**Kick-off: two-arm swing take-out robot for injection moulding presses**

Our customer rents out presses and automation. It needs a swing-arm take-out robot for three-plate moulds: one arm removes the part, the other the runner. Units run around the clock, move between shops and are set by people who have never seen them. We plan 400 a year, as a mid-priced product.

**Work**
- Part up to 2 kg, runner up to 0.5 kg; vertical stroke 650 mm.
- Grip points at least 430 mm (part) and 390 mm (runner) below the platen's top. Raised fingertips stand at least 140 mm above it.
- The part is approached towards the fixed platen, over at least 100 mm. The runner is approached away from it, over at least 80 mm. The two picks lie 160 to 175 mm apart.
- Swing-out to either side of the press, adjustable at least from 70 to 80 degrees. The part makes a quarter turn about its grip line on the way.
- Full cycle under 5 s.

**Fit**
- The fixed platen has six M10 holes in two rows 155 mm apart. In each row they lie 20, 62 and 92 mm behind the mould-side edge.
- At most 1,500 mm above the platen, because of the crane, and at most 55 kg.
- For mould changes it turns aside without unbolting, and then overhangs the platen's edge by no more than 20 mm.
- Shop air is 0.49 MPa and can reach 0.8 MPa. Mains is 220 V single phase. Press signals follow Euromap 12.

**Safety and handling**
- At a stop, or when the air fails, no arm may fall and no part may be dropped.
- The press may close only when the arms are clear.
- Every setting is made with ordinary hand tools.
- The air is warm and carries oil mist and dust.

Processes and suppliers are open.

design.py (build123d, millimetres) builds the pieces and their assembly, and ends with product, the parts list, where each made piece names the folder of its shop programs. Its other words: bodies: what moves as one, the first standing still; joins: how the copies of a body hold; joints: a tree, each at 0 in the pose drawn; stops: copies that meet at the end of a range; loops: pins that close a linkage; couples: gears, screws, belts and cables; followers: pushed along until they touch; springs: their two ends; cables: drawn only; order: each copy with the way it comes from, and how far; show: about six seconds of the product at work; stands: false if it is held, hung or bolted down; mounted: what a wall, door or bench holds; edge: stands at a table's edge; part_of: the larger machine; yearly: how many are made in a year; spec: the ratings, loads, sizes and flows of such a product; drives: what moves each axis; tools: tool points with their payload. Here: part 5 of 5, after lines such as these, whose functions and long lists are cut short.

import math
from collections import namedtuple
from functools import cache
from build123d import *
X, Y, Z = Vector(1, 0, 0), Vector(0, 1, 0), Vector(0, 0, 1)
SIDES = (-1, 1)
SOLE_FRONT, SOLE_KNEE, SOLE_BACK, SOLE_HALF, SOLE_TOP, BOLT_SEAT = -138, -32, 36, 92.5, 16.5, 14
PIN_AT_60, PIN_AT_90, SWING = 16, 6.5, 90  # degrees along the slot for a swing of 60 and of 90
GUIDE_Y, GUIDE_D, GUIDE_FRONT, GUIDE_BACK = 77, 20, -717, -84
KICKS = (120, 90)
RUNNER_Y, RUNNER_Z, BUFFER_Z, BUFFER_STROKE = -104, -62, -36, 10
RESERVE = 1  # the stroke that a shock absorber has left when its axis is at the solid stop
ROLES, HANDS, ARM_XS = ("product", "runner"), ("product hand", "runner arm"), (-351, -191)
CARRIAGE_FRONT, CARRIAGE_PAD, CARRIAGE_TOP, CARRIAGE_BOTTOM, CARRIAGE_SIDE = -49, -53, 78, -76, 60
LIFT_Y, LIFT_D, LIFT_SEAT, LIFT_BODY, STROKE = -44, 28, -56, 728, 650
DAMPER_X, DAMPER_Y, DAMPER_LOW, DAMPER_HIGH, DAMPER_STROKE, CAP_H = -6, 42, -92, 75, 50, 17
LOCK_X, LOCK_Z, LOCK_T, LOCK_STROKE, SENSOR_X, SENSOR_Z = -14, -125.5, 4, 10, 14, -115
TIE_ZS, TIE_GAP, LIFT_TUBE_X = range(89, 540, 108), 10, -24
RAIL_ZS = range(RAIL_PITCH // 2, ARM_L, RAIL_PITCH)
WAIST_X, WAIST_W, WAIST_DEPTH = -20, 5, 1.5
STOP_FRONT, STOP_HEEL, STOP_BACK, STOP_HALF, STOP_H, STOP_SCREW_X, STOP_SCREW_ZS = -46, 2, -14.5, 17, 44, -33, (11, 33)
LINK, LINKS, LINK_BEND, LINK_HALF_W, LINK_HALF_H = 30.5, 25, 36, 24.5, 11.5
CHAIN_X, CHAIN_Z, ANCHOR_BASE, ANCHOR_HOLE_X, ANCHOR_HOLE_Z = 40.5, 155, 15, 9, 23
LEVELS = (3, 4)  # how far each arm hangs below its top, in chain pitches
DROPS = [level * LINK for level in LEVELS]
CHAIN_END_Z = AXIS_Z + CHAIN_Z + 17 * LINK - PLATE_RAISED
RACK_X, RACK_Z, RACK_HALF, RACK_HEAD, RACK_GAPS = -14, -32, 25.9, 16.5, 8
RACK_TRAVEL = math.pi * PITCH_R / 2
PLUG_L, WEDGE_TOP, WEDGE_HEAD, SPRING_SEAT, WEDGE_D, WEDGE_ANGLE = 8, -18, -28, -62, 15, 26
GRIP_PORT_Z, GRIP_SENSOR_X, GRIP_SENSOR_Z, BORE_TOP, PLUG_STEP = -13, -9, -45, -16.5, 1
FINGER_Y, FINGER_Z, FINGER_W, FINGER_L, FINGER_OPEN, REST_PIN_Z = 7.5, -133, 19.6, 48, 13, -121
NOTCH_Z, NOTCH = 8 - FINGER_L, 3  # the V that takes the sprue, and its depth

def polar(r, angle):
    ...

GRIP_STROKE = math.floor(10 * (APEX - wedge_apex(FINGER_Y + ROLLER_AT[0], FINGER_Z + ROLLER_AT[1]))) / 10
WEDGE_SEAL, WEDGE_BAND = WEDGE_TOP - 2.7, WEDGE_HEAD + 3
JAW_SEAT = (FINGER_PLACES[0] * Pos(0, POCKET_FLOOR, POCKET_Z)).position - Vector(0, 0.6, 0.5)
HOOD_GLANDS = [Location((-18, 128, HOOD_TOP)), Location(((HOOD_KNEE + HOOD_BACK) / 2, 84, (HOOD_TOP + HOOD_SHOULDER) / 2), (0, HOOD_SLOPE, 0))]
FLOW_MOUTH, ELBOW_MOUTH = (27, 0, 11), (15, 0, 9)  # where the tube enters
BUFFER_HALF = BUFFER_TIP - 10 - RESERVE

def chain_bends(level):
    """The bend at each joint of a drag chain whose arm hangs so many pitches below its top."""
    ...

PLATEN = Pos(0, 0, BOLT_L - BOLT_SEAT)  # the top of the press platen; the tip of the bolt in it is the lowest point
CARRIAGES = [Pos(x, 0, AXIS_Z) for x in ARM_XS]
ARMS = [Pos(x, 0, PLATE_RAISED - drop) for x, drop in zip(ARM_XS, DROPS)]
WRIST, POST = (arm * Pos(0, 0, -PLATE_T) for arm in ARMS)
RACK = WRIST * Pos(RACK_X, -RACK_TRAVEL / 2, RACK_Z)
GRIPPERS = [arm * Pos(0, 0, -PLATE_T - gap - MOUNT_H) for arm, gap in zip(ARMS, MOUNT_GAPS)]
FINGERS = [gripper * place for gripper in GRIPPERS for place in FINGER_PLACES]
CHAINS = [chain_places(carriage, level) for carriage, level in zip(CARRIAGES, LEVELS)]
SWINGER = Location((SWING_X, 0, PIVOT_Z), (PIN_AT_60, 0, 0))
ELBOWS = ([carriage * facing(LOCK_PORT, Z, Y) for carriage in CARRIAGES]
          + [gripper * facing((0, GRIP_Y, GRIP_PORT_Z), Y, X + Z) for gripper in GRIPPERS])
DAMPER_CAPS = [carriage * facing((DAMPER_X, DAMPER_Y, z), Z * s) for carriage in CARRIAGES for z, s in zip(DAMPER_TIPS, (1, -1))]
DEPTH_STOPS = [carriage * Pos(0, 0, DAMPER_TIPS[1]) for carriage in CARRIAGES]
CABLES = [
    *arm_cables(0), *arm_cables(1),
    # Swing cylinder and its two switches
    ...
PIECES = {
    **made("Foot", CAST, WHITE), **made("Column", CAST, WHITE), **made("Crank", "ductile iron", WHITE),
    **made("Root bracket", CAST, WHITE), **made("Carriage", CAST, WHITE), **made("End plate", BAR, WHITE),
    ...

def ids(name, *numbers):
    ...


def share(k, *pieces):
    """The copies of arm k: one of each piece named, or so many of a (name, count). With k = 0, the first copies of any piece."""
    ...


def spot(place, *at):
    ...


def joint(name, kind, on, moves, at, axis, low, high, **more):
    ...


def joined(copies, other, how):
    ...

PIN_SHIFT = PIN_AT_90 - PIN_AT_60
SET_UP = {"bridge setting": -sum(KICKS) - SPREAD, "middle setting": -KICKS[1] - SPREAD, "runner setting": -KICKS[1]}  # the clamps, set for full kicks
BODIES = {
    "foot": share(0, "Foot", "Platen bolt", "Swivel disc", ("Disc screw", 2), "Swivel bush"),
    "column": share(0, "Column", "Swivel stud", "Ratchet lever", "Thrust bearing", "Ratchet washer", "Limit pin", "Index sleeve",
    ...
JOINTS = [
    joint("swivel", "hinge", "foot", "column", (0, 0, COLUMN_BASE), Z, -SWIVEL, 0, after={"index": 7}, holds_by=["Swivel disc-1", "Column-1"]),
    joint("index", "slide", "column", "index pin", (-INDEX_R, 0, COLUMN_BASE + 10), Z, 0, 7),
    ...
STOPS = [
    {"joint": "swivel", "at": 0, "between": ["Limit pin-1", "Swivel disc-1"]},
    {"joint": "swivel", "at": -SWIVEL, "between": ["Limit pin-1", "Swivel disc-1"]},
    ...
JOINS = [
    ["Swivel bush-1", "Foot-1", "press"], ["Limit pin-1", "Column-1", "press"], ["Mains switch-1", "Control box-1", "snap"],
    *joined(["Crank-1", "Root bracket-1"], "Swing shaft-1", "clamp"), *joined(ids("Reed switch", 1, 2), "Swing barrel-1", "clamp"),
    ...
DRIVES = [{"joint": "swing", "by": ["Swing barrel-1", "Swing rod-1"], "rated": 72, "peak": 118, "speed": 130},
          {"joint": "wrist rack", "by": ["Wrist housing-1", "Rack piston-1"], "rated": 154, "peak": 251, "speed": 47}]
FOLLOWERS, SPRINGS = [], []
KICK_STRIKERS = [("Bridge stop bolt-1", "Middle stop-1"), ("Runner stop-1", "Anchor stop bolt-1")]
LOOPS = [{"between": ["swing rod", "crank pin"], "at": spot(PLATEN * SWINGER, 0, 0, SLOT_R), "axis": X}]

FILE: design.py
for k, side in enumerate(ROLES):
    carriage, arm, hand, wedge = f"{side} carriage", f"{side} arm", HANDS[k], f"{side} wedge"
    depth, gripper = STROKE - DROPS[k], PLATEN * GRIPPERS[k]
    BODIES[carriage] += share(k, "Carriage", ("Ball bushing", 4), ("Bushing spacer", 2), ("Bushing circlip", 4), "Rest pin",
                              "Kick absorber", "Kick absorber nut", "Lift absorber",
                              "Lift absorber nut", "Lift barrel", ("Steady screw", 2), ("Rail block", 2), ("Block screw", 8), "Throttle valve",
                              ("Throttle screw", 2), "Lock bracket", "Lock cylinder", ("Lock screw", 2), "Arm up switch", "Arm up switch nut",
                              "Chain shelf", "Chain guard", ("Bracket screw", 4), "Chain fixed end", ("Fixed end screw", 2), ("Fixed end nut", 2),
                              "Shelf grommet", ("Flow control", 2), "Elbow", "Sensor plug", ("Lift tie", 2 * len(TIE_ZS)))
    BODIES[carriage] += share(k + 2, "Conduit gland", "Gland nut") + ids("Flow control", 9 + k)
    BODIES[arm] += share(k, "Arm beam", "Profile rail", ("Rail screw", len(RAIL_ZS)), "Chain flag", ("Flag screw", 2), "Chain moving end",
                         ("Moving end screw", 2), ("Moving end nut", 2), ("Beam grommet", 2), "Arm plate", ("Plate screw", 2), "Lift rod",
                         ("Lift rod nut", 2))
    BODIES[hand] += share(k, "Gripper mount", ("Mount screw", 4), "Mount cap", ("Cap screw", 2), "Gripper body", "Rod bush", "Bore plug", "Plug seal",
                          "Return spring", "Jaw spring", ("Gripper cheek", 2), ("Cheek screw", 4), ("Cheek pin", 3), "Grip switch",
                          "Grip switch screw") + share(k + 2, "Elbow", "Sensor plug")
    BODIES |= {f"{side} depth stop": share(k, "Depth stop", "Stop jaw", ("Stop screw", 2)), f"{side} lock pin": share(k, "Lock pin"),
               wedge: share(k, "Wedge piston", "Piston seal", "Piston guide ring", "Piston magnet")}
    JOINTS += [
        joint(f"{side} lift", "slide", carriage, arm, spot(CARRIAGES[k], WAIST_X, 0, 0), Z, -depth, DROPS[k], after={f"{side} depth": depth}),
        joint(f"{side} depth", "slide", arm, f"{side} depth stop", spot(DEPTH_STOPS[k], WAIST_X, 0, STOP_H / 2), Z, 0, depth,
              holds_by=share(k, "Stop jaw", "Profile rail"), comes_out=True),
        joint(f"{side} lock", "slide", carriage, f"{side} lock pin", spot(CARRIAGES[k], LOCK_X, CARRIAGE_SIDE + 10, LOCK_Z), -Y, 0, LOCK_STROKE,
              after={f"{side} lift": DROPS[k]})]
    if k == 0:
        JOINTS += [joint("wrist", "hinge", arm, hand, spot(WRIST, 0, 0, RACK_Z), Z, -90, 0),
                   joint("wrist rack", "slide", arm, "wrist rack", spot(RACK), Y, 0, RACK_TRAVEL)]
    JOINTS.append(joint(f"{side} grip", "slide", hand, wedge, spot(GRIPPERS[k], 0, 0, WEDGE_SEAL), -Z, 0, GRIP_STROKE))
    DRIVES += [{"joint": f"{side} kick", "by": share(k, "Kick barrel", "Kick rod"), "rated": 129, "peak": 211, "speed": 500},
               {"joint": f"{side} lift", "by": share(k, "Lift barrel", "Lift rod"), "rated": 202, "peak": 330, "speed": 1300},
               {"joint": f"{side} lock", "by": share(k, "Lock cylinder", "Lock pin"), "rated": 115, "peak": 195, "speed": 200},
               {"joint": f"{side} grip", "by": share(k, "Gripper body", "Wedge piston"), "rated": 154, "peak": 251, "speed": 100}]
    STOPS += [{"joint": f"{side} kick", "at": 0, "between": share(k, "Kick rod", "Kick barrel")},
              {"joint": f"{side} lift", "at": DROPS[k], "between": share(k, "Lift rod", "Lift barrel")},
              {"joint": f"{side} lift", "at": -depth, "between": share(k, "Depth stop", "Rest pin")}]
    for n, (end, s, striker) in enumerate(zip(("front", "rear"), SIDES, KICK_STRIKERS[k])):
        name, plunger = f"{side} {end} absorber", f"Kick absorber plunger-{2 * k + n + 1}"
        BODIES[name] = [plunger]
        JOINTS.append(joint(name, "slide", carriage, name, spot(CARRIAGES[k], s * (BUFFER_HALF - 10), -GUIDE_Y, BUFFER_Z), X * s, -RESERVE, BUFFER_STROKE - RESERVE))
        FOLLOWERS.append({"joint": name, "toward": 1, "between": [plunger, striker]})
    for n, (end, striker, way, out) in enumerate((("lower", "Arm plate", -Z, DAMPER_STROKE), ("upper", "Depth stop", Z, RESERVE))):
        name = f"{side} {end} absorber"
        BODIES[name] = share(2 * k + n, "Lift absorber cap", "Lift absorber rod")
        JOINTS.append(joint(name, "slide", carriage, name, spot(DAMPER_CAPS[2 * k + n], 0, 0, 70), way, -out, DAMPER_STROKE - out))
        FOLLOWERS.append({"joint": name, "toward": 1, "between": [BODIES[name][0], *share(k, striker)]})
    for n in range(2):
        name, place = f"{side} finger {n + 1}", FINGERS[2 * k + n]
        BODIES[name] = share(2 * k + n, "Finger", "Roller", "Roller pin")
        JOINTS.append(joint(name, "hinge", hand, name, spot(place), place.x_axis.direction, -FINGER_OPEN, 0))
        JOINS.append([*share(2 * k + n, "Roller pin", "Finger"), "press"])
        FOLLOWERS.append({"joint": name, "toward": 1, "between": [BODIES[name][1], *share(k, "Wedge piston")]})
    SPRINGS += [{"copy": f"Return spring-{k + 1}", "from": [hand, spot(gripper, 0, 0, SPRING_SEAT)], "to": [wedge, spot(gripper, 0, 0, WEDGE_HEAD)]},
                {"copy": f"Jaw spring-{k + 1}", "from": [f"{side} finger 2", spot(gripper, 0, -JAW_SEAT.Y, JAW_SEAT.Z)],
                 "to": [f"{side} finger 1", spot(gripper, *JAW_SEAT)]}]
    for n, (place, bent) in enumerate(zip(CHAINS[k], chain_bends(LEVELS[k]))):
        BODIES[f"{side} link {n + 1}"] = ids("Chain link", k * LINKS + n + 1)
        JOINTS.append(joint(f"{side} chain {n + 1}", "hinge", f"{side} link {n}" if n else carriage, f"{side} link {n + 1}", spot(place), X,
                            -1 - bent, LINK_BEND + 6 - bent, limp=True))
    LOOPS.append({"between": [f"{side} link {LINKS}", arm], "at": spot(PLATEN * ARMS[k], CHAIN_X, 0, CHAIN_END_Z), "axis": X})
    JOINS += [[*share(k, "Chain guard", "Chain shelf"), "weld"],  # TIG stitches
              *joined(share(k, ("Lift tie", 2 * len(TIE_ZS))), f"Lift barrel-{k + 1}", "tie"), *joined(share(k, ("Kick tie", 2)), f"Kick barrel-{k + 1}", "tie"),
              *(join for cheek in share(k, ("Gripper cheek", 2)) for join in joined(share(k, ("Cheek pin", 3)), cheek, "press")),
              *joined(share(k, ("Fixed end nut", 2)), f"Chain guard-{k + 1}", "press"), *joined(share(k, ("Moving end nut", 2)), f"Chain flag-{k + 1}", "press"),
              [*share(k, "Piston magnet", "Wedge piston"), "glue"], [*share(k, "Rod bush", "Gripper body"), "press"]]


# ---------------------------------------------------------------- order of assembly

def put(copies, way=None, travel=40, **more):
    return {"put": [copies] if isinstance(copies, str) else copies, **({"from": way, "travel": travel} if way else {}), **more}


def group(name, steps, way, travel):
    return [{"group": name, "steps": steps}, put("@" + name, way, travel)]


def gripper_steps(k):
    side, own = ROLES[k], lambda *pieces: share(k, *pieces)
    cheeks, screws = own(("Gripper cheek", 2)), own(("Cheek screw", 4))
    fingers = [step for n in (2 * k + 1, 2 * k + 2)
               for step in group(f"finger {n}", [put(f"Finger-{n}"), put(f"Roller-{n}", Z), put(f"Roller pin-{n}", X)], -X, 40)]
    return [
        put(own("Gripper body")), put(own("Rod bush"), Z, 90), put(own("Return spring"), Z, 80),
        *group(f"{side} piston", [put(own("Wedge piston")), put(own("Piston guide ring"), in_place="opened"),
                                  put(own("Piston seal"), Z), put(own("Piston magnet"), Z)], Z, 120),
        *group(f"{side} plug", [put(own("Bore plug")), put(own("Plug seal"), -Z)], Z, 20),
        put(own("Gripper mount"), Z), put(own(("Mount screw", 4)), Z),
        *group(f"{side} cheek", [put(cheeks[0]), put(own(("Cheek pin", 3)), -X)], X, 40), put(screws[:2], X),
        *fingers, put(own("Jaw spring"), -X), put(cheeks[1], -X), put(screws[2:], -X),
        put(f"Elbow-{3 + k}", Y), put(own("Grip switch"), Y), put(own("Grip switch screw"), Y), put(f"Sensor plug-{3 + k}", Z)]


WRIST_STEPS = [
    put("Wrist housing-1"), put("Wrist bush-1", Z, 60),
    *group("rack", [put("Rack piston-1"), put(ids("Rack guide ring", 1, 2), in_place="opened"), put(["Rack seal-1", "Rack bumper-1"], -Y),
                    put("Rack bumper-2", Y)], -Y, 70),
    # The piston is pushed 12 past the middle, takes the second seal outside the far mouth and goes back: neither seal crosses the gear room's window
    put("Rack seal-2", Y),
    put("Pinion shaft-1", Z, 80), put("Wrist sleeve-1", Z), *group("rack screw", [put("Rack screw-1"), put("Rack screw nut-1", X)], -X, 40),
    *(step for k, s in enumerate(SIDES) for step in (put(share(k, "Cover seal"), Y * s), put(share(k, "Wrist cover"), Y * s),
                                                     put(share(k, ("Cover screw", 4)), Y * s), put(share(k, "Wrist flow control"), Y * s)))]


def carriage_steps(k):
    side, own = ROLES[k], lambda *pieces: share(k, *pieces)
    clips, bushings, blocks = own(("Bushing circlip", 4)), own(("Ball bushing", 4)), own(("Rail block", 2))
    nuts, screws = own(("Lift rod nut", 2)), own(("Bracket screw", 4))
    arm = [put(own("Arm beam")), put(own("Profile rail"), -X), put(own(("Rail screw", len(RAIL_ZS))), -X), put(blocks, -Z, 360),
           *group(f"{side} flag", [put(own("Chain flag")), put(own(("Moving end nut", 2)), -Y)], -Y, 40), put(own(("Flag screw", 2)), -Y),
           put(own("Chain moving end"), Y), put(own(("Moving end screw", 2)), Y), put(own(("Beam grommet", 2)), X),
           put(own("Arm plate"), -Z), put(own(("Plate screw", 2)), -Z)]
    arm += [put("Runner post-1", -Z), put(share(0, ("Post screw", 4)), Z)] if k else [*group("wrist", WRIST_STEPS, -Z, 40), put(own(("Wrist screw", 4)), Z)]
    lock = [put(own("Lock bracket")), put(own("Arm up switch"), Y), put(own("Arm up switch nut"), Y), put(own("Lock cylinder", "Lock pin"), Y, 50),
            put(own(("Lock screw", 2)), Y, 50), put(own("Elbow"), Z, 70), put(own("Sensor plug"), Y)]
    shelf = [put(own("Chain shelf")), put(own("Chain guard"), Z), put(own(("Fixed end nut", 2)), Y), put(own("Shelf grommet"), -Z),
             put(own("Chain fixed end"), -Y), put(own(("Fixed end screw", 2)), -Y), put(f"Conduit gland-{3 + k}", Z, 180), put(f"Gland nut-{3 + k}", -Z)]
    return [
        put(own("Carriage")), put(own("Rest pin"), Z), put(clips[:2], X, 10), put(bushings[:2], -X, 140), put(own(("Bushing spacer", 2)), -X, 100),
        put(bushings[2:], -X, 60), put(clips[2:], -X, 10),
        put(own("Kick absorber", ("Kick absorber plunger", 2)), X, 120), put(own("Kick absorber nut"), X, 60),
        put(own("Lift absorber", ("Lift absorber rod", 2), ("Lift absorber cap", 2)), -Z, 190), put(own("Lift absorber nut"), -Z, 80),
        *group(f"{side} arm", arm, X, 110), put(own(("Block screw", 8)), -X),
        *group(f"{side} lift cylinder", [put(own("Lift barrel", "Lift rod")), put(nuts[0], -Z)], Z, 950), put(nuts[1], path=[Z * -9, Y * -40]),
        put(own(("Steady screw", 2)), -Y), put(own(("Flow control", 2)), -X),
        put(own("Depth stop"), Y), put(own("Stop jaw"), Z, 620), put(own(("Stop screw", 2)), -Y),
        put(own("Throttle valve"), -X), put(own(("Throttle screw", 2)), -X), put(f"Flow control-{9 + k}", -X),
        *group(f"{side} lock", lock, Y, 60), put(screws[:2], Y), *group(f"{side} shelf", shelf, Y, 60), put(screws[2:], Y),
        *(put(link, in_place="opened") for link in own(("Chain link", LINKS))),
        *group(f"{side} gripper", gripper_steps(k), -Z, 40), put(own("Mount cap"), -X), put(own(("Cap screw", 2)), -X),
        put(own(("Lift tie", 2 * len(TIE_ZS))), in_place="tied")]


def earth_steps(k, *path):
    return [put(share(k, piece), path=list(path)) for piece in ("Earth lug", "Earth washer", "Earth nut")]


CONTROL_BOX_STEPS = [
    put("Control box-1"), put("Earth stud-2", X), *earth_steps(1, X * -15, Y * 60),
    put("Mains switch-1", -Y), put(share(0, "Stop button body", "Stop button cap"), -Y), put("Stop button nut-1", Y, 60),
    put("Buzzer-1", Y, 60), put(ids("Buzzer screw", 1, 2), -Y), put("Vent filter-1", Y, 60), put(share(0, ("Vent screw", 4)), -Y),
    put(share(0, "Mains gland", "Fuse holder", "Pendant socket", "Press socket"), X),
    put(share(0, ("Panel nut", 3), "Press socket nut"), path=[X * -30, Y * 60])]
CONTROL_PANEL_STEPS = [
    put("Control panel-1"), put(share(0, ("Standoff", 6), ("Supply nut", 2), "Earth stud"), Y), put("Grommet-1", -Y), *earth_steps(0, Y * -30),
    put("Power supply-1", -Y), put(share(0, ("Supply screw", 2)), -Y)]
VALVE_PANEL_STEPS = [
    put("Valve panel-1"), put(share(0, ("Valve panel nut", 4)), -Y), put(ids("Valve panel nut", 5, 6), path=[X * 10, Y * 30]),
    put(ids("Valve panel nut", 7, 8), path=[X * -10, Y * 30]), put("Grommet-2", Y)]
HOOD_STEPS = [
    put("Valve hood-1"), put(share(0, ("Lid nut", 4)), -Y, 110), put("Hood grommet-1", -Z),
    put(["Pressure switch-1", "Conduit gland-1", "Lead grommet-1"], Z), put(["Pressure switch nut-1", "Gland nut-1"], path=[Z * -20, Y * -110]),
    put("Conduit gland-2", HOOD_GLANDS[1].z_axis.direction), put("Gland nut-2", path=[HOOD_GLANDS[1].z_axis.direction * -20, Y * -90])]
# The swivel's stud, the lower pivot pin and every screw on the frame, carriages and arms that isn't a setting go in with medium thread locker.
# That pin and the crank nut are drawn to 40 N m, the crank's hub screw to 25 N m, the root bracket's to 15 N m,
# and the side beams' and the depth stops' screws to 10 N m.
ORDER = [
    put("Foot-1"), put("Platen bolt-1", Z), put("Swivel bush-1", Z), put("Swivel disc-1", Z), put(ids("Disc screw", 1, 2), Z),
    *group("column", [put("Column-1"), put("Swivel stud-1", -Z, 60), put("Limit pin-1", -Z), put(["Index sleeve-1", "Index pin-1"], Z)], Z, 110),
    *(put(share(0, piece), path=[Z * -34, Vector(polar(200, 20))]) for piece in ("Ratchet washer", "Thrust bearing", "Ratchet lever")),
    put("Bearing circlip-1", -X, 25), put("Bearing circlip-2", X, 25),
    *group("shaft", [put("Swing shaft-1"), put(share(0, "Bearing outer ring", "Bearing inner ring"), X, 245)], -X, 245),
    put(share(1, "Bearing outer ring", "Bearing inner ring"), X, 115), put("Shaft nut-1", X, 95), put("Crank circlip-1", X),
    put("Root key-1", Z), put("Crank key-1", -Z), put("Pivot pin-1", X),
    *group("swing cylinder", [put(["Swing barrel-1", "Swing rod-1"]), put("Rod end nut-1", SWINGER.z_axis.direction), put("Rod end-1", SWINGER.z_axis.direction),
                              put(ids("Swing flow control", 1, 2), SWINGER.y_axis.direction), put(ids("Reed switch", 1, 2), in_place="opened")], X, 80),
    put("Pivot clip-1", -Y),
    *group("crank", [put("Crank-1"), put("Pivot pin-2", -X), put("Crank washer-1", X), put("Crank nut-1", X)], X, 70),
    put("Hub screw-1", -Y), put("Pivot clip-2", -Y),
    *group("root", [put("Root bracket-1"), put(ids("Guide rod", 1, 2), -X), put(ids("Rear guide screw", 1, 2), X)], -X, 60), put("Hub screw-2", -Y),
    *group("anchor", [put("Kick anchor-1"), *group("anchor bolt", [put("Anchor stop bolt-1"), put("Stop bolt nut-2", X)], -X, 40),
                      put("Clamp lever-4", Z)], -X, 700),
    *group("runner unit", carriage_steps(1) + [
        *group("runner cylinder", [put("Cylinder hanger-1"), put(["Kick barrel-2", "Kick rod-2"], -X, 60), put("Kick rod nut-2", X),
                                   put("Nose screw-2", -Z), put(ids("Flow control", 7, 8), -Y), put(ids("Kick tie", 3, 4), in_place="tied")], -Y, 90),
        put(ids("Hanger screw", 1, 2), X), put("Tube clip-1", -X), put("Tube clip screw-1", -X)], -X, 700),
    *group("runner stop", [put("Runner stop-1"), put("Runner stop screw-1", Z)], -X, 500),
    *group("middle stop", [put("Middle stop-1"), put("Clamp lever-3", Z)], -X, 500),
    *group("product unit", carriage_steps(0) + [put("Rod coupling-1", -X)], -X, 500),
    *group("bridge", [put("Kick bridge-1"), put(["Kick barrel-1", "Kick rod-1"], -X, 60), put("Kick rod nut-1", X), put("Nose screw-1", -Z),
                      *group("bridge bolt", [put("Bridge stop bolt-1"), put("Stop bolt nut-1", -X)], X, 40),
                      put(ids("Clamp lever", 1, 2) + ids("Flow control", 5, 6), Z), put(ids("Kick tie", 1, 2), in_place="tied")], -X, 360),
    put("End plate-1", -X), put(ids("Front guide screw", 1, 2), -X),
    *(step for k, s in enumerate(SIDES) for step in (put(share(k, "Side beam"), Y * s), put(share(k, ("Beam screw", 6)), Y * s))),
    *group("control panel", CONTROL_PANEL_STEPS, -Y, 40), put(share(0, ("Control panel screw", 2)), -Y),
    put("IO board-1", -Y), put(share(0, ("Board screw", 6)), -Y), *group("control box", CONTROL_BOX_STEPS, -Y, 70), put(share(0, ("Box screw", 4)), -Y),
    *group("valve panel", VALVE_PANEL_STEPS, Y, 40), put("Filter regulator-1", Y), put(share(0, ("Panel screw", 6)), Y),
    put("Valve island-1", Y), put(share(0, ("Island screw", 4)), Y, 60), put(share(0, "Swing out branch", "Swing in branch", ("Port plug", 2)), Y),
    *group("hood", HOOD_STEPS, Y, 120), put(ids("Hood screw", 1, 2), path=[X * -12, Y * 150]), put(ids("Hood screw", 3, 4), X),
    put("Valve lid-1", Y), put(share(0, ("Lid screw", 4)), Y),
]


# ---------------------------------------------------------------- one cycle of work

def lifts_at(level):
    """Both arms so many chain pitches below their top. The straight runs of the chains stay straight; the crown of each arch finds its own bend."""
    move, crown = {}, (20 - level // 2, 22 - level // 2)
    for side, start in zip(ROLES, LEVELS):
        move[f"{side} lift"] = (start - level) * LINK
        move |= {f"{side} chain {n + 1}": b - a for n, (a, b) in enumerate(zip(chain_bends(start), chain_bends(level))) if n not in crown}
    return move


def both(what, *values):
    return {f"{side} {what}": value for side, value in zip(ROLES, values)}


def cycle():
    """The setter opens the stops; then the arms take both parts from the mould, swing out, drop them and come home."""
    steps, held = [], {"swing": 0, "swing setting": 0}

    def act(level, seconds, move=(), **more):
        held.update(move)
        steps.append({"move": held | lifts_at(level), "seconds": seconds, **more})

    def lift(levels):
        for level in levels:
            act(level, 0.05, steady=True)

    lift((3, 1, 0))
    act(0, 0.8, {**SET_UP, "swing setting": PIN_SHIFT, **both("depth", *(STROKE - drop for drop in DROPS))})
    lift(range(1, 22, 2))
    act(21, 0.3, both("kick", KICKS[0], -KICKS[1]))
    act(21, 0.15, both("grip", GRIP_STROKE, GRIP_STROKE))
    act(21, 0.3, both("kick", 0, 0))
    lift([*range(19, 0, -2), 0])
    act(0, 0.8, {"swing": -SWING, "wrist rack": RACK_TRAVEL})
    lift(range(1, 14, 2))
    act(13, 0.15, both("grip", 0, 0))
    lift([*range(11, 0, -2), 0])
    act(0, 0.8, {"swing": 0, "wrist rack": 0})
    return steps


FINGERTIPS = [spot(PLATEN * gripper, 0, 0, FINGER_Z + NOTCH_Z) for gripper in GRIPPERS]
AIR_CHAMBERS = [gripper * Pos(0, -7, GRIP_PORT_Z + 2) for gripper in GRIPPERS]

product = {
    "name": "Twin-arm pneumatic swing take-out robot, 650 mm",
    "yearly": 400,
    "pieces": PIECES,
    "bodies": BODIES,
    "joins": JOINS,
    "joints": JOINTS,
    "stops": STOPS,
    "loops": LOOPS,
    "couples": [{"follows": "wrist", "drive": "wrist rack", "ratio": -90 / RACK_TRAVEL, "between": ["Pinion shaft-1", "Rack piston-1"]}],
    "followers": FOLLOWERS,
    "springs": SPRINGS,
    "drives": DRIVES,
    "tools": [{"on": "Gripper body-1", "at": FINGERTIPS[0], "payload_kg": 2}, {"on": "Gripper body-2", "at": FINGERTIPS[1], "payload_kg": 0.5}],
    # Mains, 220 V 0.25 A: cord, gland, fuse T1 A, two-pole switch, power supply. The earth core goes to the box's stud, the panel's stud and the supply.
    # 24 V, 0.6 A of the supply's 1.25: to J1. It feeds the sensors, the pendant, the buzzer (J3) and the 5 V regulator (25 mA) of the controller.
    # Valve rail, 24 V 0.4 A: from 24 V through the stop button (J2), the pendant's stop (J6) and the press's emergency stop and gate contacts (J5).
    # The second contacts of the two stop buttons lie in the press's own stop chain. After a stop the controller waits for a reset at the pendant.
    # Fifteen coils of 42 mA, eight at a time (two each for swing, lifts, kicks and grippers, one for the dump valve): a BC817 each, J4, the 18-core cable.
    # With the rail off, the dump valve vents the drives' gallery, the 5/3 valves centre, and their pilot checks halt and hold swing, lifts and kicks
    # where they are. They do so too when the air fails; their release buttons free an axis by hand. The bistable gripper valves keep the parts held.
    # Inputs, each on an optocoupler: two arm up, swung out, swung in, two grip and air pressure, each with its own lead and plug (J7 to J13).
    # Press (J5, 16-core), with the signals of Euromap 12: mould open, ejector out and automatic come in; mould area free and the permits to close,
    # open and eject go out. The arm up and swung out switches work the relays for mould area free themselves; close and open lie behind those contacts.
    # Pendant (J6, 8-core): 24 V, RS-485 and both contacts of its stop button. The pendant and the lead to the press's own plug are not modelled.
    # Air, 0.49 MPa: the shop's hose to the filter regulator, and on to the manifold. The lock cylinders and the pressure switch hang on the drives'
    # gallery, so the pins shoot under raised arms at a stop and when the air fails. The wrist and the slow-down pilots branch off the swing valve.
    "cables": CABLES,
    "order": ORDER,
    "show": cycle(),
    "stands": False,
    "mounted": ["Foot-1", "Platen bolt-1"],
    "part_of": "injection moulding press",
    "edge": [-1, 0, 2 - SOLE_FRONT],  # the edge of the fixed platen; the arms reach down past it into the mould
    "spec": {"grams": 46000,
             "volts": 220, "watts": 50,
             "loads": [{"in": "Gripper body-1", "bar": 8}, {"in": "Wrist housing-1", "bar": 8}],
             "flows": [{"of": "air", "bar": 4.9, "in": spot(PLATEN * elbow, *(Vector(ELBOW_MOUTH) - X)), "out": spot(PLATEN * chamber), "bore": 1.5}
                       for elbow, chamber in zip(ELBOWS[2:], AIR_CHAMBERS)]},
}
